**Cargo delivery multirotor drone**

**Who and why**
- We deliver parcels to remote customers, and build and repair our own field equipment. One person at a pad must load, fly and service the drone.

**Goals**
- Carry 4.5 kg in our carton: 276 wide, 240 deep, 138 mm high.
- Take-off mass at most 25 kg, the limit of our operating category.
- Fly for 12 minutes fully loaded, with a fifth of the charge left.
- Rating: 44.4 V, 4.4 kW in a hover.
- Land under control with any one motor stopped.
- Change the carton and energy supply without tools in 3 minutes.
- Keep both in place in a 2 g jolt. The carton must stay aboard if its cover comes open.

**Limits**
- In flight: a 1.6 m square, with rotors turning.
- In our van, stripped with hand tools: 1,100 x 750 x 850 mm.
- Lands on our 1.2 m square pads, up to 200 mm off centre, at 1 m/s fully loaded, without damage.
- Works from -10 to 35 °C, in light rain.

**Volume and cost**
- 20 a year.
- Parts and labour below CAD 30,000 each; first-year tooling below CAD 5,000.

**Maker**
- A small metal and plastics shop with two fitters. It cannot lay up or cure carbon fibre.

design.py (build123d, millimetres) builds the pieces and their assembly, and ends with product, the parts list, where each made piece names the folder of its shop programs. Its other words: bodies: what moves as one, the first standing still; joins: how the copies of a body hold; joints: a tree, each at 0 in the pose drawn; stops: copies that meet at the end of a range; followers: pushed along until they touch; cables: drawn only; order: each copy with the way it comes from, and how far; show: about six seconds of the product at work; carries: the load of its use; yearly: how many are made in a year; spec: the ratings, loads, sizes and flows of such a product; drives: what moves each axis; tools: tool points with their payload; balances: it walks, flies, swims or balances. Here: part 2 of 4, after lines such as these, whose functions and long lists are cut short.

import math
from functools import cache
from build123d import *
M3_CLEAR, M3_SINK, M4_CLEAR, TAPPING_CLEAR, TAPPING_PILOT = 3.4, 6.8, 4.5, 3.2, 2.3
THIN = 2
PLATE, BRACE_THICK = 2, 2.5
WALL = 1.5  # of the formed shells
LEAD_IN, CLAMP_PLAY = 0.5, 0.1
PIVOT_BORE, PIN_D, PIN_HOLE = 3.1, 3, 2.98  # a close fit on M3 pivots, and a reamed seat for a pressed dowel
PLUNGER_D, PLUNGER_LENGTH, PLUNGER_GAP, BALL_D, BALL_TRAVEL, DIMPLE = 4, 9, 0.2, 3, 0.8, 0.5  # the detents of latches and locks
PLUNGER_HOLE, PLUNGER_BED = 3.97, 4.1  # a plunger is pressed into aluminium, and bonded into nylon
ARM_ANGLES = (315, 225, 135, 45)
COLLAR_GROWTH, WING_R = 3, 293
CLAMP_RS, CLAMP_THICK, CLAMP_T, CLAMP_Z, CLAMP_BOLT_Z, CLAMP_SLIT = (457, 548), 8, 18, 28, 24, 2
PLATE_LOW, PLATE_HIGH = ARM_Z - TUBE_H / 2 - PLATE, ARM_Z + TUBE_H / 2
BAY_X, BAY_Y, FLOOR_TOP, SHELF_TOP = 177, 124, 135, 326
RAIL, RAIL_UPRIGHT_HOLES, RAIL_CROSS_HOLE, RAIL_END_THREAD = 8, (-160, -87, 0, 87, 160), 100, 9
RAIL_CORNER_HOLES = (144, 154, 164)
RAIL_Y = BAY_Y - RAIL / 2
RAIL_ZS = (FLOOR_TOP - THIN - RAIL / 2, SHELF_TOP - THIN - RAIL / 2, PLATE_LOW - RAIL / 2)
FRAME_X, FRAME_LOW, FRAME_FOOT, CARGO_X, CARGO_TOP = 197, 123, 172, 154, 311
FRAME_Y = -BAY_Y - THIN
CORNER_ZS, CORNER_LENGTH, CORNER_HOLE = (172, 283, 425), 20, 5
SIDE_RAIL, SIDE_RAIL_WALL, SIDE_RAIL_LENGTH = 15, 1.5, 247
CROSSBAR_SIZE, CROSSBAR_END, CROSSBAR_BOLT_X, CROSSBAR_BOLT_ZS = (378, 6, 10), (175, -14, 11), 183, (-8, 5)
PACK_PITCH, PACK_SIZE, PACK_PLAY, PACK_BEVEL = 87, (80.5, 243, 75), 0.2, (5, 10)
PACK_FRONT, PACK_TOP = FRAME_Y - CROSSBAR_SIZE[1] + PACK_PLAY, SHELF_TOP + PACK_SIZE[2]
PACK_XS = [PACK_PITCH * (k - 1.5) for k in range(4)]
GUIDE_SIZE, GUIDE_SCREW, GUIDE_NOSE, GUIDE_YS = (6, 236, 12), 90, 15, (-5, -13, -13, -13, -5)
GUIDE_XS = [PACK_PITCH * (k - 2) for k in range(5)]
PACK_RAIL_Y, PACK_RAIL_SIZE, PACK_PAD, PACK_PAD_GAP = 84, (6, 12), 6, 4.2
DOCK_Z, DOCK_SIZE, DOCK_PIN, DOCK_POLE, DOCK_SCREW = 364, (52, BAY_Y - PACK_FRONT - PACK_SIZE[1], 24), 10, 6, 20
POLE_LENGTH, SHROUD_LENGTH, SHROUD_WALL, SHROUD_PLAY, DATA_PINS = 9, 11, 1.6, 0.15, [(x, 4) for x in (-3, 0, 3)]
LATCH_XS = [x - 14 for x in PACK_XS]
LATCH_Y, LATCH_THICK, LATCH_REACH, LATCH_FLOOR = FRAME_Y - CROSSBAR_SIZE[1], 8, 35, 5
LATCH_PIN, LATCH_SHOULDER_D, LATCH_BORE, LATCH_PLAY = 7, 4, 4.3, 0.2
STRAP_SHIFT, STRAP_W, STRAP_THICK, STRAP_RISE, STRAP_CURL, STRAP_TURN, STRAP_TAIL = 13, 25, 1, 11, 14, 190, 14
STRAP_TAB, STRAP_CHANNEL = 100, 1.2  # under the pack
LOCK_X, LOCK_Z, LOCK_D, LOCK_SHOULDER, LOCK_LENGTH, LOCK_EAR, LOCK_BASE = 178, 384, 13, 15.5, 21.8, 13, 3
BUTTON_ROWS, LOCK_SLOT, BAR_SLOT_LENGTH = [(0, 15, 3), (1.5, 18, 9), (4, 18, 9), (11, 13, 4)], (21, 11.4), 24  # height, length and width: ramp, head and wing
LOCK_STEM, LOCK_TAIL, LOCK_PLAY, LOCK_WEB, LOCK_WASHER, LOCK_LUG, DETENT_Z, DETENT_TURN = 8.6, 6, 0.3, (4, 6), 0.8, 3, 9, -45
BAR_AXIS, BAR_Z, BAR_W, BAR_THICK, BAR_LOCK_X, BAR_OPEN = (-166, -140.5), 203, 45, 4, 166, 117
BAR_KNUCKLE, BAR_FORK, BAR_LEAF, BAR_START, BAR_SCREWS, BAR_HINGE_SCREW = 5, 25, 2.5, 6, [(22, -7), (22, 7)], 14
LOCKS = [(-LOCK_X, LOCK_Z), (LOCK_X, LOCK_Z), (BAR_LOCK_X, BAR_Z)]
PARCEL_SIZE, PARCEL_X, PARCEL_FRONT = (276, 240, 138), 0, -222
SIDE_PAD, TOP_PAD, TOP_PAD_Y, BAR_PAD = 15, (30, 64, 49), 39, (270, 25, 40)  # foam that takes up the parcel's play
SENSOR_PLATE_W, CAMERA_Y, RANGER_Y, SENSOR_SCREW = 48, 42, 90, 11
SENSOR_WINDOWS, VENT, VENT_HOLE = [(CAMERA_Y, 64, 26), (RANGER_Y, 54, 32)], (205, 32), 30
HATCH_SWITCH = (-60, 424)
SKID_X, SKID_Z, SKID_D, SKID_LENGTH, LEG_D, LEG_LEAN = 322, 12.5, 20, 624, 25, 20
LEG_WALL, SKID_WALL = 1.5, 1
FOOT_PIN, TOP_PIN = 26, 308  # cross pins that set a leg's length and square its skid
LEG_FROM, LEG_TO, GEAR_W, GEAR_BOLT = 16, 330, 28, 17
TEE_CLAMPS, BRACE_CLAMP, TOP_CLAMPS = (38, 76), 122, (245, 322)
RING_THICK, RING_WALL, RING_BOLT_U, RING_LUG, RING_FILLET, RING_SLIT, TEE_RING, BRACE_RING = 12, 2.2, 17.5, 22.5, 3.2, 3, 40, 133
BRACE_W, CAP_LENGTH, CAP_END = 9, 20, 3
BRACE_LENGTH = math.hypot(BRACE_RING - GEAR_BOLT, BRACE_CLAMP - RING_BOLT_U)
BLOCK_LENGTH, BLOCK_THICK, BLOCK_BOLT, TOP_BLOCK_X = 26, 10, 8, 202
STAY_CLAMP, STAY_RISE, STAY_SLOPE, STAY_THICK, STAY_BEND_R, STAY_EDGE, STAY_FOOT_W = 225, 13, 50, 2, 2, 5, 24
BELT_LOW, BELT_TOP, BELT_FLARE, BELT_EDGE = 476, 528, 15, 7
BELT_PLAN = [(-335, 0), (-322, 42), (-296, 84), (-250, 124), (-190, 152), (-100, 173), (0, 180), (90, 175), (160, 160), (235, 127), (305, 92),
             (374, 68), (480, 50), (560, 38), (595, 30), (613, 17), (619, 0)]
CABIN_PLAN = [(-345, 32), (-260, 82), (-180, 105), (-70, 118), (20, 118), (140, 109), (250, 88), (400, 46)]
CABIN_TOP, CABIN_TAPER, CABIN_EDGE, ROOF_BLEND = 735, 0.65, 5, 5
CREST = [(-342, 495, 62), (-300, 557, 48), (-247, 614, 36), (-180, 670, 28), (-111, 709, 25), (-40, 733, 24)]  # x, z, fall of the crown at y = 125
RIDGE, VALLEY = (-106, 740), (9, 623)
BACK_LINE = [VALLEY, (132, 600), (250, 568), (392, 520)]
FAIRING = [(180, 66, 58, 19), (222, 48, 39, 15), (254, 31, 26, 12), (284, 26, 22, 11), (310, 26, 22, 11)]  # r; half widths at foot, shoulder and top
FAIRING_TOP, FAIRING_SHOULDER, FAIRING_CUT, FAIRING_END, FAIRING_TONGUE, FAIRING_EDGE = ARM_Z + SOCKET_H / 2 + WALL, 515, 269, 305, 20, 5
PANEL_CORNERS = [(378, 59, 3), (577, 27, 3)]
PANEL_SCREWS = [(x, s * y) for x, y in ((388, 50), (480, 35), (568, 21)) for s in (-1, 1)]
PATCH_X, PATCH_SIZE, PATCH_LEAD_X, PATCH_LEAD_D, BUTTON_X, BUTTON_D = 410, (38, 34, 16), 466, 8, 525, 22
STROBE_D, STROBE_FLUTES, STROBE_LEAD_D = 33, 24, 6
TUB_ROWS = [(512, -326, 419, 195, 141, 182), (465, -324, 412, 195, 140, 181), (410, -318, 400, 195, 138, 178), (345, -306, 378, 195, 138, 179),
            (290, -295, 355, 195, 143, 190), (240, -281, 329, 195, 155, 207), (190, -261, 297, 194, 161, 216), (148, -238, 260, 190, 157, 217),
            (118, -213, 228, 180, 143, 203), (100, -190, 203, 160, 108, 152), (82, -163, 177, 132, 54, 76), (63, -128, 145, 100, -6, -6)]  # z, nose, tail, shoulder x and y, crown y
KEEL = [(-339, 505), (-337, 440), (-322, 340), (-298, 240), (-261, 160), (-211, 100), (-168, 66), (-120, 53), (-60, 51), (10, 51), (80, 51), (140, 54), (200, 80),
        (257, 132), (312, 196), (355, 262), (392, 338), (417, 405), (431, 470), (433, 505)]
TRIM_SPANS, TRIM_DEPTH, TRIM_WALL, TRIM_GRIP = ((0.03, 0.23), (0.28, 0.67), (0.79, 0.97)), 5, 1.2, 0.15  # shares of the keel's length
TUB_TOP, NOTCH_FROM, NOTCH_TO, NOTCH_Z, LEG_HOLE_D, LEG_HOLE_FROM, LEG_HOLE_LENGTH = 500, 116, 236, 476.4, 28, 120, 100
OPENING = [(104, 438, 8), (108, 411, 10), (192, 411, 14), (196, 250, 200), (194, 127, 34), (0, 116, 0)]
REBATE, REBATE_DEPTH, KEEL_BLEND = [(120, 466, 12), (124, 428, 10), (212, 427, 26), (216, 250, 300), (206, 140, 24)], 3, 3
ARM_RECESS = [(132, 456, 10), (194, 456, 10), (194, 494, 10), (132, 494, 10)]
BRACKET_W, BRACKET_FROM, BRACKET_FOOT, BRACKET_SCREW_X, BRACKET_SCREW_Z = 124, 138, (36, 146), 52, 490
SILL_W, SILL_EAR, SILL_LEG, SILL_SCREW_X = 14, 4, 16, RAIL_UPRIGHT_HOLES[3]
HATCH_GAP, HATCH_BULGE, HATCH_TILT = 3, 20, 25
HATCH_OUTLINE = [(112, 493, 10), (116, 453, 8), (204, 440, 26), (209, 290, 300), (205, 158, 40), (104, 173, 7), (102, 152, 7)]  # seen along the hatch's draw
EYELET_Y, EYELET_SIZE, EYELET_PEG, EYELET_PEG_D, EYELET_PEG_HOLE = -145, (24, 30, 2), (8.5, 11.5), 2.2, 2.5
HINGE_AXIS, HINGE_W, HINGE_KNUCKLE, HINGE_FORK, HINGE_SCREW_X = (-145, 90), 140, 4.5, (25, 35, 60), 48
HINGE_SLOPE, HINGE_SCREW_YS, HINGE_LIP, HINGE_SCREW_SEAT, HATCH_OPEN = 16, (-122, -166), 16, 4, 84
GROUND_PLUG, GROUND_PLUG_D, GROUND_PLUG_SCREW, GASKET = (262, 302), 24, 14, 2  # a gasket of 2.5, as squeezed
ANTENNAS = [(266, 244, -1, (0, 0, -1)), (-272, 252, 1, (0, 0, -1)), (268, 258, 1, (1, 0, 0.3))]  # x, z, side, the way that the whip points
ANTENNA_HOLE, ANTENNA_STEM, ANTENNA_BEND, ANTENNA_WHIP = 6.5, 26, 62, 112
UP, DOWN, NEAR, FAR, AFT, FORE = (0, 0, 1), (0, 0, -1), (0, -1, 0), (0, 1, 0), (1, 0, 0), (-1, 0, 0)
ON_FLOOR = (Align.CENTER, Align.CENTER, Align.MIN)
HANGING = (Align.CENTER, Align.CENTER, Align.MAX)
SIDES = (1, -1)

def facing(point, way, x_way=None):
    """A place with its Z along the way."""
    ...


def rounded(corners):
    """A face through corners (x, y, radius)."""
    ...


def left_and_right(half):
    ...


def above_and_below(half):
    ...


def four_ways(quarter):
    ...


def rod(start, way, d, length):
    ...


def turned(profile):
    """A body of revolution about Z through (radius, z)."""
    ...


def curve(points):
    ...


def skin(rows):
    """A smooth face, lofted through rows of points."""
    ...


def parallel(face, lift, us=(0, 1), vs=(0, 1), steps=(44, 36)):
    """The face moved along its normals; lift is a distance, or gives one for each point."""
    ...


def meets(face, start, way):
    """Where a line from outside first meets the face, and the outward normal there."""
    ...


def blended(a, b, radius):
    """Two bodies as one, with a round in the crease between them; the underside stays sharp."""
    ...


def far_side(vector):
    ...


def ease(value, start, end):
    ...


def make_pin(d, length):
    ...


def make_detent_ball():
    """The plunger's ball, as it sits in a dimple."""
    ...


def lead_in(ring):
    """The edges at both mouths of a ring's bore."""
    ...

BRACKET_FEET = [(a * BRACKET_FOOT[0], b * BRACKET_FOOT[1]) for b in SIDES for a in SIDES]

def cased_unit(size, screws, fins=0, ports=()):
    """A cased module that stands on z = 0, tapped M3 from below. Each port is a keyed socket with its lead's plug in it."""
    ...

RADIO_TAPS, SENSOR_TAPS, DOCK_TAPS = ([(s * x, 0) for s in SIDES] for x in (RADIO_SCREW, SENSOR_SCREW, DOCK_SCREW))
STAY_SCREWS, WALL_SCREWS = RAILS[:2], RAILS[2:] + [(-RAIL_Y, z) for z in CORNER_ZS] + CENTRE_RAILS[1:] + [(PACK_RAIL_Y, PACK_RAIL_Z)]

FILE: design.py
FLOOR_SCREWS = [(x, y) for x in (RAIL_UPRIGHT_HOLES[0], RAIL_UPRIGHT_HOLES[-1]) for y in (RAIL_Y, 0, -RAIL_Y)]
SHELF_SCREWS = [(x, s * RAIL_Y) for x in RAIL_UPRIGHT_HOLES[1::2] for s in SIDES]
GUIDE_SCREWS = [(x, y + s * GUIDE_SCREW) for x, y in zip(GUIDE_XS, GUIDE_YS) for s in SIDES]
FRAME_SCREWS = [(s * RAIL_CROSS_HOLE, z) for z in RAIL_ZS for s in SIDES]
CORNER_SCREWS = [(a * (BAY_X - RAIL / 2), z + b * CORNER_HOLE) for a in SIDES for z in CORNER_ZS for b in SIDES] + [(s * x, RAIL_ZS[0]) for s in SIDES for x in RAIL_CORNER_HOLES]
CROSSBAR_BOLTS = [(s * CROSSBAR_BOLT_X, RAIL_ZS[1] + z) for s in SIDES for z in CROSSBAR_BOLT_ZS]
LOCK_BOLTS = [(x, z + s * LOCK_EAR) for x, z in LOCKS for s in SIDES]
BAR_HINGE_SCREWS = [(BAR_AXIS[0] + 3, BAR_Z + s * BAR_HINGE_SCREW) for s in SIDES]
DOCK_SCREWS = [(x + s * DOCK_SCREW, DOCK_Z) for x in PACK_XS for s in SIDES]


def make_cargo_floor():
    lip, side = CARGO_X - 6, BAY_X - 0.2
    with BuildPart() as floor:
        with BuildSketch():
            add(rounded(left_and_right([(side, BAY_Y, 1), (side, -BAY_Y, 1), (lip, -BAY_Y, 3), (lip, -158, 12), (90, -182, 60), (24, -186, 10), (24, -142, 8)])))
            with GridLocations(52, 112, 5, 2):
                SlotOverall(88, 26, rotation=90, mode=Mode.SUBTRACT)
            with Locations(*FLOOR_SCREWS):
                Circle(M3_CLEAR / 2, mode=Mode.SUBTRACT)
        extrude(amount=-THIN)
    return floor.part


def make_side_rail():
    """An angle, flush with the jamb, that keeps the parcel in line with the opening."""
    with BuildPart() as rail:
        with BuildSketch(Plane.XZ):
            Rectangle(SIDE_RAIL, SIDE_RAIL_WALL, align=Align.MIN)
            Rectangle(SIDE_RAIL_WALL, SIDE_RAIL, align=Align.MIN)
        extrude(amount=SIDE_RAIL_LENGTH / 2, both=True)
        with Locations(*[(x - CARGO_X, y) for x, y in FLOOR_SCREWS if x > 0]):
            Hole(M3_CLEAR / 2)
    return rail.part


def make_battery_shelf():
    with BuildPart() as shelf:
        with BuildSketch():
            RectangleRounded(2 * BAY_X, 2 * BAY_Y, 1)
            with GridLocations(PACK_PITCH, 112, 4, 2):
                RectangleRounded(56, 90, 12, mode=Mode.SUBTRACT)
            with Locations(*SHELF_SCREWS):
                Circle(M3_CLEAR / 2, mode=Mode.SUBTRACT)
            with Locations(*GUIDE_SCREWS):
                Circle(TAPPING_CLEAR / 2, mode=Mode.SUBTRACT)
        extrude(amount=-THIN)
    return shelf.part


def make_battery_guide():
    """Its pointed nose leads a pack into its lane."""
    width, length, height = GUIDE_SIZE
    with BuildPart() as guide:
        with BuildSketch():
            add(rounded(left_and_right([(0, -length / 2 - 2, 0.5), (width / 2, GUIDE_NOSE - length / 2, 10), (width / 2, length / 2, 1)])))
        extrude(amount=height)
        with Locations((0, -RAIL_Y - min(GUIDE_YS))):  # clears a screw of the shelf
            Box(width, 8, 2.2, align=ON_FLOOR, mode=Mode.SUBTRACT)
        with GridLocations(0, 2 * GUIDE_SCREW, 1, 2):
            Hole(TAPPING_PILOT / 2)
    return guide.part


def make_pack_rail():
    """The foam under it presses the packs onto the shelf."""
    with BuildPart() as rail:
        Box(2 * BAY_X, *PACK_RAIL_SIZE)
        add([rod((s * BAY_X, 0, 0), (-s, 0, 0), 3, RAIL_END_THREAD) for s in SIDES], mode=Mode.SUBTRACT)
    return rail.part


def make_pack_pad():
    with BuildPart() as pad:
        Box(2 * PACK_XS[-1] + PACK_SIZE[0], PACK_RAIL_SIZE[0], PACK_PAD, align=HANGING)
        fillet(pad.edges().filter_by(Axis.X).group_by(Axis.Z)[0], 1)
    return pad.part


def frame_outline(half_width):
    """The upper edge is relieved where it passes the screws under the lower plate."""
    relief = PLATE_LOW - 3
    return rounded(left_and_right([(FRAME_FOOT, FRAME_LOW, 6), (half_width, FRAME_LOW + 2 * (half_width - FRAME_FOOT), 6), (half_width, relief, 6), (122, relief, 6), (114, PLATE_LOW, 6),
                                   (14, PLATE_LOW, 6), (6, relief, 6)]))


def make_face_frame():
    """Drawn with the bay's x and z as X and Y."""
    packs, pack_top = PACK_XS[-1] + PACK_SIZE[0] / 2 + 0.75, PACK_TOP + 0.5
    with BuildPart() as frame:
        with BuildSketch():
            add(frame_outline(FRAME_X))
            add(rounded(left_and_right([(CARGO_X, FLOOR_TOP - THIN - 0.3, 3), (CARGO_X, CARGO_TOP, 6)])), mode=Mode.SUBTRACT)
            add(rounded(left_and_right([(packs, SHELF_TOP - 0.5, 3), (packs, pack_top, 3)])), mode=Mode.SUBTRACT)
            with Locations((0, 452)):
                SlotOverall(300, 22, mode=Mode.SUBTRACT)
            with Locations(HATCH_SWITCH):
                Circle(4.2, mode=Mode.SUBTRACT)
            with Locations(*FRAME_SCREWS, *CORNER_SCREWS, *CROSSBAR_BOLTS, *LOCK_BOLTS):
                Circle(M3_CLEAR / 2, mode=Mode.SUBTRACT)
            with Locations(*BAR_HINGE_SCREWS):
                Circle(TAPPING_CLEAR / 2, mode=Mode.SUBTRACT)
        extrude(amount=THIN)
    return frame.part


def make_back_frame():
    with BuildPart() as frame:
        with BuildSketch():
            add(frame_outline(BAY_X + THIN))
            with Locations((-98, 222), (98, 222)):
                RectangleRounded(120, 140, 20, mode=Mode.SUBTRACT)
            with Locations((0, 428)):
                RectangleRounded(310, 68, 16, mode=Mode.SUBTRACT)
            with Locations(*FRAME_SCREWS, *DOCK_SCREWS):
                Circle(M3_CLEAR / 2, mode=Mode.SUBTRACT)
        extrude(amount=THIN)
    return frame.part


def crossbar_outline():
    """A bar with a pad at each end."""
    (length, _, height), (start, low, high) = CROSSBAR_SIZE, CROSSBAR_END
    return rounded(left_and_right([(start, -height / 2, 1), (start, low, 2), (length / 2, low, 2), (length / 2, high, 2), (start, high, 2), (start, height / 2, 1)]))


def make_crossbar():
    """Z points out of the bay."""
    with BuildPart() as bar:
        extrude(crossbar_outline(), amount=CROSSBAR_SIZE[1], dir=DOWN)
        with Locations(*[(x, 0) for x in LATCH_XS]):
            Hole(1.5)
        with Locations(*[(x - LATCH_PIN, 0) for x in LATCH_XS]):
            Hole(PLUNGER_HOLE / 2)
        with Locations(*[(x, z - RAIL_ZS[1]) for x, z in CROSSBAR_BOLTS]):
            Hole(M3_CLEAR / 2)
        with GridLocations(2 * RAIL_CROSS_HOLE, 0, 2, 1):
            CounterSinkHole(M3_CLEAR / 2, M3_SINK / 2, counter_sink_angle=90)
    return bar.part


def make_battery_latch():
    """A ribbed lever. A ball plunger stands in the half-round groove at its back: its body ends the travel, and its ball drops into a dimple at either end."""
    groove = PLUNGER_LENGTH - CROSSBAR_SIZE[1] + PLUNGER_GAP
    with BuildPart() as latch:
        with BuildSketch():
            add(rounded(left_and_right([(10.5, 5.5, 4), (10.5, -6, 4), (5.5, -13, 6), (4, -LATCH_REACH, 3)])))
        extrude(amount=LATCH_THICK)
        chamfer(latch.faces().sort_by(Axis.Z)[0].edges(), LEAD_IN)  # pushes a pack the last bit home
        with Locations((0, 0, LATCH_THICK)):
            CounterBoreHole(LATCH_BORE / 2, 3.8, LATCH_THICK - LATCH_FLOOR)
            with Locations(*[(0, y) for y in (-14, -21, -28)]):
                Box(4.5, 4.5, 1.5, align=HANGING, mode=Mode.SUBTRACT)
        with BuildSketch():
            SlotArc(Edge.make_three_point_arc((-LATCH_PIN, -0.3), (0, -LATCH_PIN), (LATCH_PIN, -0.3)), PLUNGER_D + 0.6)
        extrude(amount=groove, dir=UP, mode=Mode.SUBTRACT)
        with Locations(*[(s * LATCH_PIN, 0, groove + DIMPLE - BALL_D / 2) for s in SIDES]):
            Sphere(BALL_D / 2, mode=Mode.SUBTRACT)
    return latch.part


def shroud(grow=0):
    """The wall round a dock's pins, or the groove that takes it; its two cut corners are the key."""
    def side(by):
        return rounded(left_and_right([(20 + by, -8 - by, 2 + by), (20 + by, 3 + 0.4 * by, 2 + by), (15 + 0.4 * by, 8 + by, 2 + by)]))
    return side(SHROUD_WALL + grow) - side(-grow)


def make_battery():
    """The origin is the middle of its lower front edge. Its live contacts are sockets, sunk in its rear face."""
    (width, length, height), (bevel, run) = PACK_SIZE, PACK_BEVEL
    rear = Plane.XZ.offset(-length).shift_origin((0, length, DOCK_Z - SHELF_TOP))
    with BuildPart() as pack:
        with BuildSketch(Plane.XZ):
            with Locations((0, height / 2)):
                RectangleRounded(width, height, 4)
        extrude(amount=-length)
        with BuildSketch():
            for s in SIDES:
                Polygon((s * width / 2, length - run), (s * width / 2, length), (s * (width / 2 - bevel), length), align=None)
        extrude(amount=height, dir=UP, mode=Mode.SUBTRACT)
        with BuildSketch(Plane.YZ):
            Polygon((length - run, height), (length, height - bevel), (length, height), align=None)
        extrude(amount=width, both=True, mode=Mode.SUBTRACT)
        with BuildSketch(Plane.XZ):
            with Locations((0, height - 25)):
                RectangleRounded(54, 42, 3)
        extrude(amount=-0.8, mode=Mode.SUBTRACT)
        with Locations((STRAP_SHIFT, STRAP_TAB / 2, 0)):
            Box(STRAP_W + 1, STRAP_TAB + 1, STRAP_CHANNEL, align=ON_FLOOR, mode=Mode.SUBTRACT)
        for grow, depth in ((SHROUD_PLAY, SHROUD_LENGTH + 0.5), (1, 1)):
            extrude(rear * shroud(grow), amount=depth, dir=NEAR, mode=Mode.SUBTRACT)
        sockets = [(s * DOCK_PIN, 0, d, depth) for s in SIDES for d, depth in ((DOCK_POLE + 0.04, POLE_LENGTH + 1), (DOCK_POLE + 1, 2))] + [(x, z, 1.6, POLE_LENGTH) for x, z in DATA_PINS]
        add([rod(rear.from_local_coords((x, z)), NEAR, d, depth) for x, z, d, depth in sockets], mode=Mode.SUBTRACT)
    return pack.part


def contact_blank():
    _, depth, height = DOCK_SIZE
    return rod((0, 0, 2), UP, DOCK_POLE + 3, depth - 2).fuse(rod((0, 0, depth / 2), FAR, 5, height / 2))


def make_dock_contact():
    """The pin of one pole, with the cup that its lead is soldered into."""
    with BuildPart() as contact:
        add(contact_blank())
        with Locations((0, 0, DOCK_SIZE[1] - 1)):
            add(make_pin(DOCK_POLE, POLE_LENGTH + 1))
    return contact.part


def make_battery_dock():
    """The plug that a pack slides onto; its shroud enters first, and takes the side loads. Z points into the bay."""
    width, depth, height = DOCK_SIZE
    with BuildPart() as dock:
        add(cased_unit((width, height, depth), DOCK_TAPS))
        extrude(Plane.XY.offset(depth) * shroud(), amount=SHROUD_LENGTH, dir=UP)
        chamfer(dock.faces().sort_by(Axis.Z)[-1].edges(), LEAD_IN)
        add([rod((x, y, depth), UP, 1.5, POLE_LENGTH - 2) for x, y in DATA_PINS])
        with Locations(*[(s * DOCK_PIN, 0) for s in SIDES]):
            add(contact_blank(), mode=Mode.SUBTRACT)
    return dock.part


def make_pull_strap():
    """Webbing that is bonded under its pack, and curls down over the crossbar. X runs out of the bay, Z down."""
    turn, curl = math.radians(STRAP_TURN), Vector(STRAP_TAB + STRAP_RISE, STRAP_THICK + STRAP_CURL)
    with BuildPart() as strap:
        with BuildSketch(Plane.XZ):
            with BuildLine():
                ends = []
                for radius in (STRAP_CURL + STRAP_THICK, STRAP_CURL):
                    loop = CenterArc(curl, radius, -90, STRAP_TURN)
                    tab, tail = Line(loop @ 0 - Vector(curl.X, 0), loop @ 0), Line(loop @ 1, loop @ 1 + Vector(math.cos(turn), math.sin(turn)) * STRAP_TAIL)
                    ends.append((tab @ 0, tail @ 1))
                Line(ends[0][0], ends[1][0])
                Line(ends[0][1], ends[1][1])
            make_face()
        extrude(amount=STRAP_W / 2, both=True)
    return strap.part


def detent_place(turn=0):
    """The mouth of a lock's plunger, which looks at the stem."""
    return Rot(0, 0, DETENT_TURN + turn) * facing((LOCK_STEM / 2 + PLUNGER_GAP, 0, DETENT_Z), FORE)


def make_lock_post():
    """The hatch or bar stops on its top. A quadrant cut out of that top stops the button's lug, open and shut."""
    boss = LOCK_STEM / 2 + PLUNGER_GAP + PLUNGER_LENGTH
    with BuildPart() as post:
        with BuildSketch():
            Rectangle(8, 2 * LOCK_EAR)
            with GridLocations(0, 2 * LOCK_EAR, 1, 2):
                Circle(5.5)
                Circle(M3_CLEAR / 2, mode=Mode.SUBTRACT)
        extrude(amount=LOCK_BASE)
        Cylinder(LOCK_D / 2, LOCK_SHOULDER, align=ON_FLOOR)
        with BuildSketch(Plane.YZ.rotated((0, 0, DETENT_TURN))):
            add(rounded(left_and_right([(PLUNGER_D - 0.4, 0, 0), (PLUNGER_D - 0.4, DETENT_Z + PLUNGER_D - 0.6, 3)])))
        extrude(amount=boss)
        bore, tail = (LOCK_STEM + LOCK_PLAY) / 2, (LOCK_TAIL + LOCK_PLAY) / 2
        add(turned([(0, 0), (4.8, 0), (4.8, LOCK_WEB[0]), (tail, LOCK_WEB[0]), (tail, LOCK_WEB[1]), (bore, LOCK_WEB[1]), (bore, LOCK_SHOULDER), (0, LOCK_SHOULDER)]), mode=Mode.SUBTRACT)
        with Locations((0, -LOCK_LUG / math.sqrt(2), LOCK_SHOULDER)):
            Box(LOCK_D, LOCK_D, LOCK_LUG, rotation=(0, 0, 45), align=(Align.MIN, Align.MIN, Align.MAX), mode=Mode.SUBTRACT)
        add(rod((0, 0, DETENT_Z), Vector(AFT).rotate(Axis.Z, DETENT_TURN), PLUNGER_BED, boss), mode=Mode.SUBTRACT)
    return post.part


def make_lock_button():
    """A winged head whose ramps draw the hatch onto its seals. A screw and washer, tight on the stem's tail, keep it in its post."""
    r, tail, end = LOCK_STEM / 2, LOCK_TAIL / 2, LOCK_WEB[0] - LOCK_PLAY / 2
    with BuildPart() as button:
        for height, length, width in BUTTON_ROWS:
            with BuildSketch(Plane.XY.offset(LOCK_LENGTH + height)):
                SlotOverall(length, width, rotation=90)
        loft(ruled=True)
        add(turned([(0, end), (tail - 0.3, end), (tail, end + 0.3), (tail, LOCK_WEB[1]), (r - LEAD_IN, LOCK_WEB[1]), (r, LOCK_WEB[1] + LEAD_IN), (r, LOCK_LENGTH + 2), (0, LOCK_LENGTH + 2)]))
        with Locations((0, 0, LOCK_SHOULDER - LOCK_LUG / 2)):
            Box(LOCK_D / 2 - 0.4, LOCK_LUG, LOCK_LUG - 2 * LOCK_PLAY, rotation=(0, 0, 135), align=(Align.MIN, Align.CENTER, Align.CENTER))
        add([detent_place(turn) * make_detent_ball() for turn in (0, 90)] + [rod((0, 0, end), UP, TAPPING_PILOT, 11)], mode=Mode.SUBTRACT)
    return button.part


BAR_SLOT = BAR_LOCK_X - BAR_AXIS[0]


def make_parcel_bar():
    """X runs from the hinge's axis to the free end."""
    with BuildPart() as bar:
        with BuildSketch():
            add(rounded(above_and_below([(BAR_SLOT + 13, BAR_W / 2, 14), (BAR_START, BAR_W / 2, 2)])))
            with Locations((BAR_SLOT, 0)):
                SlotOverall(BAR_SLOT_LENGTH, LOCK_SLOT[1], rotation=90, mode=Mode.SUBTRACT)
            with Locations(*BAR_SCREWS):
                Circle(TAPPING_CLEAR / 2, mode=Mode.SUBTRACT)
        extrude(amount=BAR_THICK)
    return bar.part


def make_bar_knuckle():
    with BuildPart() as knuckle:
        with BuildSketch():
            Circle(BAR_KNUCKLE - 0.6)
            Polygon((0, -BAR_LEAF), (30, -BAR_LEAF), (30, 7.5), (16, 7.5), (0, BAR_LEAF), align=None)
            Circle(PIVOT_BORE / 2, mode=Mode.SUBTRACT)
        extrude(amount=BAR_FORK / 2 - 0.3, both=True)
        add([rod((x, -BAR_LEAF, z), FAR, TAPPING_PILOT, 12) for x, z in BAR_SCREWS], mode=Mode.SUBTRACT)
    return knuckle.part


def make_bar_hinge():
    """The fork on the face frame. The open bar lies against its two lugs."""
    back, stop = FRAME_Y - BAR_AXIS[1], -BAR_LEAF - BAR_THICK
    lug = [tuple(Vector(x, y).rotate(Axis.Z, -BAR_OPEN))[:2] for x, y in ((3, stop), (10, stop), (10, stop - 3))]
    with BuildPart() as hinge:
        for s in SIDES:
            with BuildSketch(Plane.XY.offset(s * BAR_FORK / 2)):
                Circle(BAR_KNUCKLE)
                Polygon((BAR_KNUCKLE, 0), (8, back), (-13, back), lug[2], lug[1], lug[0], align=None)
                Circle(PIVOT_BORE / 2, mode=Mode.SUBTRACT)
            extrude(amount=(BAR_W - BAR_FORK) / 2, dir=(0, 0, s))
        with Locations((-2.5, back - 4)):
            Box(21, 8, BAR_W)
        add([rod((x - BAR_AXIS[0], back, z - BAR_Z), NEAR, TAPPING_PILOT, 9) for x, z in BAR_HINGE_SCREWS], mode=Mode.SUBTRACT)
    return hinge.part


def make_side_pad():
    """Lies against a side rail; its rounded ends lead the parcel in."""
    with BuildPart() as pad:
        Box(SIDE_PAD, SIDE_RAIL_LENGTH, SIDE_RAIL, align=(Align.MAX, Align.CENTER, Align.MIN))
        fillet(pad.edges().filter_by(Axis.Z).group_by(Axis.X)[0], 8)
    return pad.part


def make_top_pad():
    """Hangs from the shelf, between its windows."""
    with BuildPart() as pad:
        Box(*TOP_PAD, align=HANGING)
        fillet(pad.edges().filter_by(Axis.X).group_by(Axis.Z)[0], 8)
    return pad.part


def make_bar_pad():
    with BuildPart() as pad:
        Box(*BAR_PAD, align=(Align.CENTER, Align.MIN, Align.CENTER))
    return pad.part


def make_parcel():
    """A taped carton with its pouch of papers."""
    width, depth, height = PARCEL_SIZE
    with BuildPart() as parcel:
        Box(width, depth, height, align=ON_FLOOR)
        fillet(parcel.edges(), 2)
        with Locations((0, -30, height)):
            Box(240, 165, 0.8, align=ON_FLOOR)
        with Locations(*[(s * width / 2, 0, height - 5) for s in SIDES]):
            Box(6, depth - 8, 1.5, mode=Mode.SUBTRACT)
    return parcel.part


SENSOR_SCREWS = [(s * SENSOR_SCREW, y) for y in (CAMERA_Y, RANGER_Y) for s in SIDES]


def make_sensor_plate():
    with BuildPart() as plate:
        with BuildSketch():
            add(rounded(left_and_right([(SENSOR_PLATE_W / 2, BAY_Y, 4), (SENSOR_PLATE_W / 2, 14, 10), (9, -20, 10), (9, -BAY_Y, 4)])))
            with Locations(*SENSOR_SCREWS, (0, RAIL_Y), (0, -RAIL_Y)):
                Circle(M3_CLEAR / 2, mode=Mode.SUBTRACT)
        extrude(amount=-THIN)
    return plate.part


def sensor(size, lens_d, lens_length):
    with BuildPart() as unit:
        add(cased_unit(size, SENSOR_TAPS))
        with Locations((0, 0, size[2])):
            Cylinder(lens_d / 2, lens_length, align=ON_FLOOR)
    return unit.part


def make_landing_camera():
    return sensor((32, 32, 24), 16, 16)


def make_rangefinder():
    return sensor((40, 26, 20), 18, 10)


def make_hatch_switch():
    return turned([(0, -12), (4, -12), (4, 0), (6, 0), (6, 40), (5, 41), (0, 41)])


# ================================================================ Landing gear

def gear_tube(d, wall, length):
    with BuildPart() as tube:
        with BuildSketch():
            Circle(d / 2)
            Circle(d / 2 - wall, mode=Mode.SUBTRACT)
        extrude(amount=length)
    return tube.part


def make_leg_tube():
    with BuildPart() as tube:
        add(gear_tube(LEG_D, LEG_WALL, LEG_TO - LEG_FROM))
        add([rod((-LEG_D, 0, FOOT_PIN - LEG_FROM), AFT, PIN_D, 2 * LEG_D), rod((0, -LEG_D, TOP_PIN - LEG_FROM), FAR, PIN_D, 2 * LEG_D)], mode=Mode.SUBTRACT)
    return tube.part


def make_skid_tube():
    return gear_tube(SKID_D, SKID_WALL, SKID_LENGTH)


def make_skid_cap():
    r, inner = SKID_Z, SKID_D / 2 - 0.3
    return turned([(0, 0), (inner, 0), (inner, CAP_END - CAP_LENGTH), (r - 0.5, CAP_END - CAP_LENGTH), (r, CAP_END - CAP_LENGTH + 2), (r, CAP_END - 2), (r - 2, CAP_END), (0, CAP_END)])


def make_leg_clamp():
    """A slit collar round the leg, bolted between two plates."""
    with BuildPart() as clamp:
        with BuildSketch():
            RectangleRounded(GEAR_W, 2 * GEAR_BOLT + 8, 1)
            Circle((LEG_D + CLAMP_PLAY) / 2, mode=Mode.SUBTRACT)
        extrude(amount=CLAMP_THICK / 2, both=True)
        chamfer(lead_in(clamp), LEAD_IN)
        Box(CLAMP_SLIT, GEAR_W, CLAMP_THICK, align=(Align.CENTER, Align.MAX, Align.CENTER), mode=Mode.SUBTRACT)
        add([rod((-GEAR_W, s * GEAR_BOLT, 0), AFT, M3_CLEAR, 2 * GEAR_W) for s in SIDES], mode=Mode.SUBTRACT)
    return clamp.part


def make_skid_collar():
    """A slit ring; the bolt through its lug draws it shut."""
    outside, low = SKID_D / 2 + RING_WALL, 2 * RING_BOLT_U - RING_LUG
    neck_y = low - RING_FILLET
    neck_x = math.sqrt((outside + RING_FILLET) ** 2 - neck_y ** 2)
    with BuildPart() as collar:
        with BuildSketch():
            Circle(outside)
            add(rounded([(0, 0, 0)] + left_and_right([(neck_x, neck_y, 0), (neck_x, low, 0), (GEAR_W / 2, low, 1), (GEAR_W / 2, RING_LUG, 2)])))
            with Locations((neck_x, neck_y), (-neck_x, neck_y)):
                Circle(RING_FILLET, mode=Mode.SUBTRACT)
            Circle((SKID_D + CLAMP_PLAY) / 2, mode=Mode.SUBTRACT)
        extrude(amount=RING_THICK / 2, both=True)
        chamfer(lead_in(collar), LEAD_IN)
        Box(RING_SLIT, 2 * RING_LUG, RING_THICK, align=(Align.CENTER, Align.MIN, Align.CENTER), mode=Mode.SUBTRACT)
        add(rod((-GEAR_W, RING_BOLT_U, 0), AFT, M3_CLEAR, 2 * GEAR_W), mode=Mode.SUBTRACT)
    return collar.part


TEE_BOLTS = [(s * GEAR_BOLT, u) for u in TEE_CLAMPS for s in SIDES] + [(s * TEE_RING, RING_BOLT_U) for s in SIDES]
BRACE_BOLTS = [(s * v, u) for s in SIDES for v, u in ((GEAR_BOLT, BRACE_CLAMP), (BRACE_RING, RING_BOLT_U))]


def make_tee_plate():
    with BuildPart() as plate:
        with BuildSketch():
            add(rounded(left_and_right([(TEE_RING + 7, RING_BOLT_U - 6, 5), (TEE_RING + 7, RING_BOLT_U + 7, 6), (GEAR_BOLT + 6, 48, 12), (GEAR_BOLT + 6, TEE_CLAMPS[1] + 8, 4),
                                        (GEAR_BOLT - 4, TEE_CLAMPS[1] + 8, 4), (0, TEE_CLAMPS[1] - 3, 4)])))
            with Locations((0, sum(TEE_CLAMPS) / 2 - 3)):
                SlotOverall(26, 14, rotation=90, mode=Mode.SUBTRACT)
            with Locations(*TEE_BOLTS):
                Circle(M3_CLEAR / 2, mode=Mode.SUBTRACT)
            with Locations((0, FOOT_PIN)):
                Circle(PIN_D / 2, mode=Mode.SUBTRACT)
        extrude(amount=PLATE)
    return plate.part


def make_leg_brace():
    with BuildPart() as brace:
        with BuildSketch():
            SlotCenterToCenter(BRACE_LENGTH, BRACE_W)
            with GridLocations(BRACE_LENGTH, 0, 2, 1):
                Circle(M3_CLEAR / 2, mode=Mode.SUBTRACT)
        extrude(amount=BRACE_THICK)
    return brace.part


def on_leg(u, w=0):
    """x and z of a point of the rear leg."""
    lean = math.radians(LEG_LEAN)
    return SKID_X - u * math.sin(lean) + w * math.cos(lean), SKID_Z + u * math.cos(lean) + w * math.sin(lean)


WALL_BLOCK_X, TOP_BLOCK_Z = BAY_X + THIN + BLOCK_THICK / 2, PLATE_LOW - BLOCK_THICK / 2
CLAMP_BOLTS = [on_leg(u, s * GEAR_BOLT) for u in TOP_CLAMPS for s in SIDES]
BLOCK_BOLTS = [p for s in SIDES for p in ((WALL_BLOCK_X, RAIL_ZS[1] + s * BLOCK_BOLT), (TOP_BLOCK_X + s * BLOCK_BOLT, TOP_BLOCK_Z))]


def make_leg_cheek():
    """Drawn with the aircraft's x and z as X and Y."""
    inner, low = BAY_X + THIN + 0.2, TOP_CLAMPS[0] - 8
    with BuildPart() as cheek:
        with BuildSketch():
            add(rounded([(inner, PLATE_LOW, 2), (inner, 298, 8), (*on_leg(low, -23), 5), (*on_leg(low, 23), 5), (*on_leg(TOP_CLAMPS[1] + 20, 27), 30), (TOP_BLOCK_X + 16, PLATE_LOW, 2)]))
            with Locations(on_leg(sum(TOP_CLAMPS) / 2)):
                SlotOverall(34, 18, rotation=90 + LEG_LEAN, mode=Mode.SUBTRACT)
            with Locations((TOP_BLOCK_X, 405)):
                SlotOverall(104, 22, rotation=90, mode=Mode.SUBTRACT)
            with Locations(*CLAMP_BOLTS, *BLOCK_BOLTS):
                Circle(M3_CLEAR / 2, mode=Mode.SUBTRACT)
            with Locations(on_leg(TOP_PIN)):
                Circle(PIN_D / 2, mode=Mode.SUBTRACT)
        extrude(amount=PLATE)
    return cheek.part


STAY_TAB_BEND, STAY_FOOT_BEND = 90 + LEG_LEAN - STAY_SLOPE, 90 - STAY_SLOPE
STAY_X, STAY_Z = on_leg(STAY_CLAMP - STAY_RISE, -GEAR_W / 2)
STAY_HEEL = (BAY_X + THIN - STAY_X + STAY_THICK * math.sin(math.radians(STAY_SLOPE))) / math.cos(math.radians(STAY_SLOPE))  # where the web's upper face meets the bay's wall
STAY_DROP = STAY_Z + Vector(STAY_HEEL, STAY_THICK).rotate(Axis.Z, STAY_SLOPE).Y - RAIL_ZS[0]


def stay_outline(foot_end, tab_end):
    outer, tab, splay = BAY_Y - 0.2, GEAR_BOLT + STAY_EDGE, STAY_HEEL + 6
    return rounded(above_and_below([(tab_end, tab, 0), (-7, tab, 5), (splay, outer, 5), (foot_end, outer, 0), (foot_end, outer - STAY_FOOT_W, 0), (splay, outer - STAY_FOOT_W, 5), (-26, 0, 12)]))


def make_leg_stay():
    """A V from the leg to the floor's rails, which holds the leg against tipping along its skid. The origin is under the bend of its tab."""
    t, r, heel = STAY_THICK, STAY_BEND_R, Vector(STAY_HEEL, 0, STAY_THICK)
    up, inward = (Vector(way).rotate(Axis.Y, -STAY_TAB_BEND) for way in (AFT, UP))
    down, out = (Vector(way).rotate(Axis.Y, -STAY_FOOT_BEND) for way in (FORE, DOWN))
    top, toe = up * (STAY_RISE + STAY_EDGE), heel + down * (STAY_DROP + STAY_EDGE)
    inside = lambda bend: t * math.tan(math.radians(bend / 2))
    side = [(top, 0), (Vector(), r + t), (heel + Vector(inside(STAY_FOOT_BEND), 0, -t), r), (toe + out * t, 0), (toe, 0), (heel, r + t), (Vector(-inside(STAY_TAB_BEND), 0, t), r), (top + inward * t, 0)]
    with BuildPart() as stay:
        with BuildSketch(Plane.XZ):
            add(rounded([(point.X, point.Z, radius) for point, radius in side]))
        extrude(amount=BAY_Y, both=True)
        with BuildSketch():
            add(stay_outline(toe.X - 1, top.X + 1))
        extrude(amount=2 * top.Z, both=True, mode=Mode.INTERSECT)
        add([rod(up * STAY_RISE + Vector(0, s * GEAR_BOLT), inward, M3_CLEAR, t) for s in SIDES], mode=Mode.SUBTRACT)
        add([rod(heel + down * STAY_DROP + Vector(0, y), out, M3_CLEAR, t) for y, z in STAY_SCREWS], mode=Mode.SUBTRACT)
    return stay.part


def make_cheek_block():
    with BuildPart() as block:
        Box(BLOCK_LENGTH, GEAR_W, BLOCK_THICK)
        Hole(M3_CLEAR / 2)
        with GridLocations(0, 2 * BLOCK_BOLT, 1, 2):
            Hole(1.5)
        add([rod((s * BLOCK_BOLT, -GEAR_W, 0), FAR, M3_CLEAR, 2 * GEAR_W) for s in SIDES], mode=Mode.SUBTRACT)
    return block.part


# ================================================================ Roof

def belt_ring(grow, z):
    plan = Edge.make_spline([Vector(p) for p in BELT_PLAN + [(x, -y) for x, y in BELT_PLAN[-2:0:-1]]], periodic=True)
    shares = [(0.85 * (1 - (1 - k / 40) ** 1.7) + 0.15 * k / 40) / 2 for k in range(41)]
    side = [plan @ t + (plan % t).rotate(Axis.Z, 90) * grow + Vector(0, 0, z) for t in shares]
    side[0].Y = side[-1].Y = 0
    loop = side + [far_side(p) for p in side[-2::-1]]
    return Wire([curve(loop[a:b + 1]) for a, b in ((0, 14), (14, 30), (30, 50), (50, 66), (66, 80))])


def belt(inset, low):
    """The flared belt and tail boom, with a round upper edge."""
    lean = math.atan2(BELT_FLARE, BELT_TOP - BELT_LOW)
    centre, radius = -BELT_EDGE * math.tan(math.pi / 4 - lean / 2), BELT_EDGE - inset
    turns = [lean + (math.pi / 2 - lean) * k / 4 for k in range(5)]
    arc = [(centre + radius * math.cos(t), BELT_TOP - BELT_EDGE + radius * math.sin(t)) for t in turns]
    rings = [belt_ring(arc[0][0] + (arc[0][1] - low) * math.tan(lean), low), *[belt_ring(*p) for p in arc]]
    return Solid(Shell([Face(rings[0]), *Shell.make_loft(rings[:2], ruled=True).faces(), *Shell.make_loft(rings[1:]).faces(), Face(rings[-1])])).fix()


def back_curve(inset=0, y=0):
    points = [Vector(x, y, z - inset * 1.03) for x, z in BACK_LINE]
    points[0] += Vector(-0.48, 0, 0.09) * inset
    return Edge.make_spline(points)


def cabin(inset):
    """The peak: leaning sides, a crowned nose, a steep rear slope and a long back."""
    def plan(z):
        taper = 1 - (1 - CABIN_TAPER) * (z - BELT_TOP) / (CABIN_TOP - BELT_TOP)
        far, near = ([Vector(x, s * (y * taper - inset * 1.05), z) for x, y in CABIN_PLAN] for s in SIDES)
        steps = [p.X for p in far]
        return Wire([Edge.make_spline(far, parameters=steps), Edge.make_line(far[-1], near[-1]), Edge.make_spline(near, parameters=steps), Edge.make_line(near[0], far[0])])
    sides = Solid.make_loft([plan(BELT_TOP - 6), plan(CABIN_TOP)], ruled=True)
    crest = curve([(x, 0, z) for x, z, fall in CREST])
    nose = skin([[Vector(x, y, z) + crest.tangent_at(Vector(x, 0, z)).rotate(Axis.Y, 90) * fall * (y / 125) ** 2 for y in (-125, 0, 125)] for x, z, fall in CREST])
    nose = parallel(nose, -inset * math.copysign(1, nose.normal_at().Z), steps=(8, 10))
    back, ridge = back_curve(inset, -130), Vector(RIDGE[0], -130, RIDGE[1] - inset * 1.43)
    corners = [back @ 1, Vector((back @ 1).X, -130, 480), Vector(-380, -130, 480), Vector(-380, -130, ridge.Z), ridge, back @ 0]
    body = (sides & Solid.extrude(Face(Wire([back, *Wire.make_polygon(corners, close=False).edges()])), (0, 260, 0))).solid()
    body = (body & Solid.extrude(nose, (600, 0, -600)).fuse(Solid.make_box(700, 300, 180, Plane((-170, -150, 470))))).solid()
    return body.fillet(CABIN_EDGE - inset, [e for e in body.edges() if e.bounding_box().max.Z > BELT_TOP + 5 and abs(e.center().X - VALLEY[0]) > 3])


def fairing(inset, low):
    """The hood over an arm's socket, which flares into the belt."""
    def outline(k, r, foot, shoulder, top):
        before, after = FAIRING[max(k - 1, 0)], FAIRING[min(k + 1, len(FAIRING) - 1)]
        side, draft = inset * math.hypot(1, (before[1] - after[1]) / (after[0] - before[0])), 0.1 * (k == len(FAIRING) - 1)
        foot += (foot - shoulder) * (BELT_LOW - low) / (FAIRING_SHOULDER - BELT_LOW)
        half = [(foot - side, low, 0), (shoulder - side, FAIRING_SHOULDER - inset * 0.4, FAIRING_EDGE - inset), (top - inset * 0.4, FAIRING_TOP - inset, FAIRING_EDGE - inset)]
        plane = Plane((r - 10 * draft * inset, 0, FAIRING_TOP), FAR, (1, 0, draft))
        return plane * rounded(left_and_right([(y, (z - FAIRING_TOP) * math.hypot(1, draft), radius) for y, z, radius in half])).outer_wire()
    return Solid.make_loft([outline(k, *row) for k, row in enumerate(FAIRING)])


@cache
def roof_body(inset, low):
    hood, body = fairing(inset, low), belt(inset, low)
    for part in (*[hood.rotate(Axis.Z, angle) for angle in ARM_ANGLES], cabin(inset)):
        body = blended(body, part, ROOF_BLEND + inset)
    return body

def fairing_trim():
    """What is routed off the end of a fairing, leaving a hood over the collar for the wing screw."""
    return rounded(above_and_below([(FAIRING_END, FAIRING_TONGUE, 3), (FAIRING_CUT, FAIRING_TONGUE, 6.2), (FAIRING_CUT, 40, 6.2), (FAIRING_END + 30, 40, 6.2)]))


def strobe_seat():
    point = Vector(BACK_LINE[1][0], 0, BACK_LINE[1][1])
    return point, back_curve().tangent_at(point).rotate(Axis.Y, -90)


def roof_holes():
    """Place, way in and diameter of each drilled hole."""
    wings = [(Vector(WING_R, 0, FAIRING_TOP).rotate(Axis.Z, angle), DOWN, M4_CLEAR) for angle in ARM_ANGLES]
    boom = [((x, y, BELT_TOP), DOWN, M3_CLEAR) for x, y in PANEL_SCREWS] + [((PATCH_LEAD_X, 0, BELT_TOP), DOWN, PATCH_LEAD_D + 6), ((BUTTON_X, 0, BELT_TOP), DOWN, BUTTON_D + 1)]
    return [(Vector(p), Vector(way), d) for p, way, d in wings + boom + [(strobe_seat()[0], -strobe_seat()[1], STROBE_LEAD_D)]]


def drills(holes):
    return [rod(point - way * 3, way, d, WALL + 6) for point, way, d in holes]


def make_roof():
    trim = Solid.extrude(fairing_trim().translate((0, 0, BELT_LOW - 1)), (0, 0, 60))
    with BuildPart() as roof:
        add(roof_body(0, BELT_LOW))
        add(roof_body(WALL, BELT_LOW - 6), mode=Mode.SUBTRACT)
        add([trim.rotate(Axis.Z, angle) for angle in ARM_ANGLES] + drills(roof_holes()), mode=Mode.SUBTRACT)
    return roof.part


def make_tail_panel():
    with BuildPart() as panel:
        with BuildSketch():
            add(rounded(above_and_below(PANEL_CORNERS)))
            with Locations(*PANEL_SCREWS):
                Circle(M3_CLEAR / 2, mode=Mode.SUBTRACT)
            with Locations((PATCH_LEAD_X, 0)):
                Circle(PATCH_LEAD_D / 2, mode=Mode.SUBTRACT)
            with Locations((BUTTON_X, 0)):
                Circle(BUTTON_D / 2, mode=Mode.SUBTRACT)
        extrude(amount=THIN)
    return panel.part


def make_patch_antenna():
    with BuildPart() as antenna:
        with BuildSketch():
            RectangleRounded(*PATCH_SIZE[:2], 4)
        extrude(amount=PATCH_SIZE[2])
        fillet(antenna.faces().sort_by(Axis.Z)[-1].edges(), 2.5)
    return antenna.part


def make_arming_button():
    r = BUTTON_D / 2
    with BuildPart() as button:
        add(turned([(0, -20), (r - 1, -20), (r, -19), (r, 0), (r + 5, 0), (r + 5, 1.5), (r + 3, 3), (r - 1, 3), (r - 1, 2), (r - 2, 2), (r - 2, 3), (0, 3.6)]))
        with Locations(*[(s * 6, 0, 2) for s in SIDES]):
            Sphere(2.8)
    return button.part


def make_strobe():
    r = STROBE_D / 2
    with BuildPart() as strobe:
        with BuildSketch(Plane.XZ):
            with BuildLine():
                Polyline((0, 12), (0, 0), (r, 0), (r, 2), (r - 0.5, 2), (r - 0.5, 4), (r - 2, 4), (r - 2.5, 7.5))
                RadiusArc((r - 2.5, 7.5), (0, 12), -25)
            make_face()
        revolve(axis=Axis.Z)
        with BuildSketch(Plane.XY.offset(4.5)):  # the lens is fluted
            with PolarLocations(r - 1.8, STROBE_FLUTES):
                Circle(1.2)
        extrude(amount=5, mode=Mode.SUBTRACT)
    return strobe.part


# ================================================================ Tub, hatch and side panel

def tub_row(z, nose, tail, xs, ys, crown):
    """One level of the near half, from the keel at the nose to the keel at the tail."""
    front = [(nose + (-xs - nose) * along, deep) for along, deep in ((0, 0), (0.2, 0.25), (0.58, 0.64))]
    rear = [(xs + (tail - xs) * along, deep) for along, deep in ((0.42, 0.62), (0.86, 0.25), (1, 0))]
    middle = [(xs * f, -(crown - (crown - ys) * abs(f) ** 2.3), z) for f in (-1, -0.68, -0.34, 0, 0.34, 0.68, 1)]
    ends = [[(x, 6 - (ys + 6) * deep, z) for x, deep in end] for end in (front, rear)]
    return ends[0] + middle + ends[1]


def outward(face):
    return -math.copysign(1, face.normal_at().Y)


@cache
def tub_face(lift=0):
    """The near half's outer face, or one that runs parallel to it, lift further out."""
    if lift:
        return parallel(tub_face(), lift * outward(tub_face()))
    columns = [curve(column) for column in zip(*[tub_row(*row) for row in TUB_ROWS])]
    return skin([[column.position_at(k / 30) for column in columns] for k in range(31)])


@cache
def tub_body(lift=0):
    return Solid.extrude(tub_face(lift), (0, 400, 0))


@cache
def on_tub(x, z, side=-1):
    point, normal = meets(tub_face(), (x, -400, z), FAR)
    return (point, normal) if side < 0 else (far_side(point), far_side(normal))


@cache
def on_belly(x, y):
    point, normal = meets(tub_face(), (x, -abs(y), 0), UP)
    return (point, normal) if y < 0 else (far_side(point), far_side(normal))


def keel_curve():
    return Edge.make_spline([Vector(p) for p in KEEL])


@cache
def tub_outline():
    """The keel flange and upper edge, seen from the side, less the notches for the arm sockets."""
    keel = keel_curve()
    with BuildSketch() as outline:
        add(Face(Wire([keel, Edge.make_line(keel @ 1, keel @ 0)])))
        split(bisect_by=Plane((0, TUB_TOP, 0), z_dir=FAR), keep=Keep.BOTTOM)
        for s in SIDES:
            add(rounded([(s * NOTCH_FROM, NOTCH_Z, 6), (s * NOTCH_TO, NOTCH_Z, 6), (s * NOTCH_TO, TUB_TOP + 9, 0), (s * NOTCH_FROM, TUB_TOP + 9, 0)]), mode=Mode.SUBTRACT)
    return outline.face()


def ground_plug_place():
    point, normal = on_tub(*GROUND_PLUG)
    return facing(point, normal, Vector(UP).cross(normal))


GROUND_PLUG_SCREWS = [(a * GROUND_PLUG_SCREW, b * GROUND_PLUG_SCREW) for a in SIDES for b in SIDES]


def belly_screws(side):
    return [on_belly(s * HINGE_SCREW_X, -side * HINGE_SCREW_YS[0]) for s in SIDES]


def sensor_windows():
    return [rounded(four_ways([(length / 2, width / 2, 3.2)])).translate((0, y, 0)) for y, length, width in SENSOR_WINDOWS]


def tub_holes(side):
    """Place, way in and diameter of each drilled hole of the near (-1) or far (1) half."""
    holes = [(*on_tub(s * BRACKET_SCREW_X, BRACKET_SCREW_Z, side), TAPPING_CLEAR) for s in SIDES]
    holes += [(*on_tub(x, z, side), ANTENNA_HOLE) for x, z, where, way in ANTENNAS if where == side]
    holes += [(*spot, TAPPING_CLEAR) for spot in belly_screws(side)]
    if side < 0:
        plug, normal = ground_plug_place(), on_tub(*GROUND_PLUG)[1]
        holes += [(plug.position, normal, GROUND_PLUG_D + 0.5)] + [((plug * Pos(x, y)).position, normal, M3_CLEAR) for x, y in GROUND_PLUG_SCREWS]
    else:
        holes += [(*on_belly(*VENT), VENT_HOLE)]
    return [(Vector(point), -Vector(normal), d) for point, normal, d in holes]


def leg_holes():
    """Start and way of the holes for the legs, which lie half in each half of the tub."""
    x, z = on_leg(LEG_HOLE_FROM)
    return [(Vector(s * x, 0, z), Vector(UP).rotate(Axis.Y, -s * LEG_LEAN)) for s in SIDES]


def opening_outline():
    return rounded(left_and_right(OPENING))


def rebate(lift, corners):
    """A shallow step in the tub, with walls at 45 degrees to the skin."""
    def rim(edge, t, height):
        (x, z), (dx, dz) = tuple(edge @ t)[:2], tuple(edge % t)[:2]
        point, normal = on_tub(round(x, 3), round(z, 3))
        along = Vector(dx, -(dx * normal.X + dz * normal.Z) / normal.Y, dz).normalized()
        return point + normal * (lift + height) + along.cross(normal) * (height - 0.41 * lift)
    edges = rounded(corners).outer_wire().order_edges()
    top, floor = ([[rim(e, k / count, height) for k in range(count + 1)] for e in edges for count in [4 + int(e.length / 20)]] for height in (1, -REBATE_DEPTH - 1))
    flat = lambda rows, y: [[Vector(p.X, y, p.Z) for p in row] for row in rows]
    return Solid.make_loft([Wire([curve(row) for row in rows]) for rows in (flat(top, -260), top, floor, flat(floor, 0))], ruled=True) - tub_body(lift - REBATE_DEPTH)


@cache
def tub_form(lift):
    """All that lies behind the near half's outer (0) or inner (-WALL) face and its keel flange."""
    plate = Solid.make_box(1000, 20, 700, Plane((-450, -WALL - lift, -70)))
    dome = split(tub_body(lift), Plane((0, -185, TUB_TOP + 1), z_dir=(0, -0.055, 1)), Keep.BOTTOM)
    body = plate.fuse(split(dome, Plane.XZ.offset(-2), Keep.TOP)).solid()
    crease = [e for e in body.edges() if e.geom_type == GeomType.BSPLINE and abs(e.center().Y + WALL + lift) < 0.01]
    steps = [left_and_right(REBATE), ARM_RECESS, [(-x, z, r) for x, z, r in ARM_RECESS[::-1]]]  # round the opening, and under each arm
    return body.fillet(KEEL_BLEND - lift, crease) - [rebate(lift, corners) for corners in steps]


@cache
def tub_shell():
    """The near half without the holes of its fittings."""
    outline, outside, inside = tub_outline(), tub_form(0), tub_form(-WALL)
    with BuildPart() as tub:
        extrude(Plane.XZ.offset(-1) * outline, amount=300, dir=NEAR)
        add(outside, mode=Mode.INTERSECT)
        add(inside, mode=Mode.SUBTRACT)
        extrude(Plane.XZ.offset(60) * opening_outline(), amount=300, dir=NEAR, mode=Mode.SUBTRACT)
        add([rod(start, way, LEG_HOLE_D, LEG_HOLE_LENGTH) for start, way in leg_holes()], mode=Mode.SUBTRACT)
    return tub.part


def make_near_tub():
    shell = tub_shell()
    with BuildPart() as tub:
        add(shell)
        add(drills(tub_holes(-1)), mode=Mode.SUBTRACT)
    return tub.part


def make_far_tub():
    shell = mirror(tub_shell(), Plane.XZ)
    with BuildPart() as tub:
        add(shell)
        add(drills(tub_holes(1)), mode=Mode.SUBTRACT)
        extrude(sensor_windows(), amount=FLOOR_TOP, dir=UP, mode=Mode.SUBTRACT)
    return tub.part


def make_belly_vent():
    """A louvred vent that clips into its hole."""
    r = VENT_HOLE / 2
    with BuildPart() as vent:
        add(turned([(0, 2.5), (r - 2, 2.5), (r - 2, 4), (r + 2, 4), (r + 4, 0), (r, 0), (r, -WALL - 0.6), (r + 0.6, -WALL - 0.6), (r - 0.4, -6), (r - 1.4, -6), (r - 1.4, 1), (0, 1)]))
        with BuildSketch():
            with GridLocations(5, 0, 5, 1):
                Rectangle(2.5, VENT_HOLE)
            Circle(r - 3, mode=Mode.INTERSECT)
        extrude(amount=4, mode=Mode.SUBTRACT)
    return vent.part


def keel_normal(share):
    return (keel_curve() % share).rotate(Axis.Z, -90)


def make_keel_trim(start, end):
    """A U-strip that is pushed over the two keel flanges, and clips the tub's halves together."""
    shares = [start + (end - start) * k / 40 for k in range(41)]

    def band(inner, outer):
        a, b = (curve([keel_curve() @ t + keel_normal(t) * lift for t in shares]) for lift in (inner, outer))
        return Plane.XZ * Face(Wire([a, Edge.make_line(a @ 1, b @ 1), b, Edge.make_line(b @ 0, a @ 0)]))
    strip, slot = band(-TRIM_DEPTH, TRIM_WALL), band(-TRIM_DEPTH - 1, TRIM_GRIP)
    with BuildPart() as trim:
        extrude(strip, amount=WALL + TRIM_WALL, both=True)
        extrude(slot, amount=WALL - TRIM_GRIP, both=True, mode=Mode.SUBTRACT)
    return trim.part


@cache
def make_near_bracket():
    """Stands on the lower plate, and takes the screws of the tub's upper edge."""
    low = PLATE_LOW + PLATE
    with BuildPart() as bracket:
        with BuildSketch(Plane.XY.offset(low)):
            add(rounded(left_and_right([(BRACKET_W / 2, -200, 0), (BRACKET_W / 2, -BRACKET_FROM, 6)])))
            with Locations((0, -BRACKET_FROM - 16)):
                RectangleRounded(52, 38, 6, mode=Mode.SUBTRACT)
        extrude(amount=TUB_TOP - low - 3)
        add(tub_body(-WALL - 0.05), mode=Mode.INTERSECT)
        add([rod((x, y, low), UP, TAPPING_PILOT, 20) for x, y in BRACKET_FEET if y < 0], mode=Mode.SUBTRACT)
        add([rod(point, -normal, TAPPING_PILOT, 12) for point, normal in (on_tub(s * BRACKET_SCREW_X, BRACKET_SCREW_Z) for s in SIDES)], mode=Mode.SUBTRACT)
    return bracket.part


def make_far_bracket():
    return mirror(make_near_bracket(), Plane.XZ)


@cache
def make_near_sill():
    """Ties the belly, and with it the hatch's hinge, to the floor's rail. The sensor plate passes over its middle, and the sensors' leads under it."""
    top, end, inner, outer = RAIL_ZS[0] - RAIL / 2, SILL_SCREW_X + 6, HINGE_SCREW_X - SILL_LEG / 2, HINGE_SCREW_X + SILL_LEG / 2
    with BuildPart() as sill:
        with BuildSketch(Plane.XZ.offset(-HINGE_SCREW_YS[0])):
            add(rounded(left_and_right([(inner, top - 10, 5), (inner, 80, 0), (outer, 80, 0), (outer, top - 24, 8), (SILL_SCREW_X - 7, top - SILL_EAR, 2), (end, top - SILL_EAR, 1), (end, top, 0),
                                        (SENSOR_PLATE_W / 2 + 2, top, 0), (SENSOR_PLATE_W / 2 + 2, top - 5, 1)])))
        extrude(amount=SILL_W / 2, both=True)
        add(tub_body(-WALL - 0.05), mode=Mode.INTERSECT)
        with Locations((0, 0.3 - BAY_Y, FRAME_LOW - 0.3)):  # a rebate for the frame's lower edge
            Box(2 * end, SILL_W, RAIL, align=(Align.CENTER, Align.MAX, Align.MIN), mode=Mode.SUBTRACT)
        with Locations(*[(s * SILL_SCREW_X, -RAIL_Y, top) for s in SIDES]):
            Hole(M3_CLEAR / 2)
        add([rod(point, -normal, TAPPING_PILOT, 16) for point, normal in belly_screws(-1)], mode=Mode.SUBTRACT)
    return sill.part


def make_far_sill():
    return mirror(make_near_sill(), Plane.XZ)


HATCH_PLANE = Plane((0, 0, 0), AFT, Vector(NEAR).rotate(Axis.X, HATCH_TILT))


@cache
def hatch_face(lift=0):
    """The shut hatch's inner face: the tub's, a gasket further out, and swollen in front of the parcel."""
    if lift:
        return parallel(hatch_face(), lift * outward(hatch_face()), steps=(30, 36))
    swell = lambda p: HATCH_GAP + HATCH_BULGE * ease(abs(p.X), 200, 70) * ease(p.Z, 400, 220) * ease(p.Z, 112, 175)
    return parallel(tub_face(), lambda p: outward(tub_face()) * swell(p), us=(0.13, 0.87), vs=(0.01, 0.93), steps=(30, 36))


def eyelet_recess(s, grow):
    """The dimple that gives an eyelet a flat seat."""
    def outline(y, inner, outer, low, high):
        more = grow * 0.5
        corners = [(LOCK_X - inner - more, LOCK_Z - low - more), (LOCK_X + outer + more, LOCK_Z - low - more), (LOCK_X + outer + more, LOCK_Z + high + more), (LOCK_X - inner - more, LOCK_Z + high + more)]
        return (Plane.XZ.offset(-y - grow) * rounded([(s * x, z, inner / 3 + more) for x, z in corners])).outer_wire()
    return Solid.make_loft([outline(EYELET_Y, 15, 30, 17, 17), outline(EYELET_Y - 30, 56, 50, 54, 46)], ruled=True)


@cache
def panel_body(lift, recessed):
    """All that lies behind the hatch's inner (0) or outer (WALL) face, in the frame of its draw."""
    body = Solid.extrude(hatch_face(lift), HATCH_PLANE.z_dir * (100 * lift - 500))
    return HATCH_PLANE.to_local_coords(body.cut(*[eyelet_recess(s, WALL - lift) for s in SIDES]) if recessed else body)


def hatch_outline():
    return rounded(left_and_right(HATCH_OUTLINE))


def dished_panel(recessed):
    with BuildPart() as panel:
        extrude(hatch_outline().translate((0, 0, -90)), amount=400, dir=UP)
        add(panel_body(WALL, recessed), mode=Mode.INTERSECT)
        add(panel_body(0, recessed), mode=Mode.SUBTRACT)
    return panel.part


@cache
def on_tongue(x):
    return meets(hatch_face(), (x, HINGE_SCREW_YS[1], 0), UP)


def in_draw(vector):
    return HATCH_PLANE.to_local_coords(Vector(vector))


EYELET_PEGS = [(a * EYELET_PEG[0], b * EYELET_PEG[1]) for a in SIDES for b in SIDES]


def hatch_holes():
    """The tongue's screw holes, and behind each eyelet a round hole and four for its pegs."""
    tongue = [(point + normal * WALL, -normal, TAPPING_CLEAR) for point, normal in (on_tongue(s * HINGE_SCREW_X) for s in SIDES)]
    eyelet = [(0, 0, LOCK_SLOT[0] + 0.5)] + [(x, z, EYELET_PEG_HOLE) for x, z in EYELET_PEGS]
    return [(in_draw(point), in_draw(way), d) for point, way, d in tongue + [((s * LOCK_X + x, EYELET_Y, LOCK_Z + z), FAR, d) for s in SIDES for x, z, d in eyelet]]


def make_hatch():
    with BuildPart() as hatch:
        add(dished_panel(True))
        add(drills(hatch_holes()), mode=Mode.SUBTRACT)
    return hatch.part


def make_side_panel():
    return mirror(dished_panel(False), Plane.YZ)


def eyelet_plate():
    width, height, thick = EYELET_SIZE
    with BuildPart() as plate:
        with BuildSketch():
            RectangleRounded(width, height, 3)
            SlotOverall(*LOCK_SLOT, rotation=90, mode=Mode.SUBTRACT)
        extrude(amount=thick)
    return plate.part
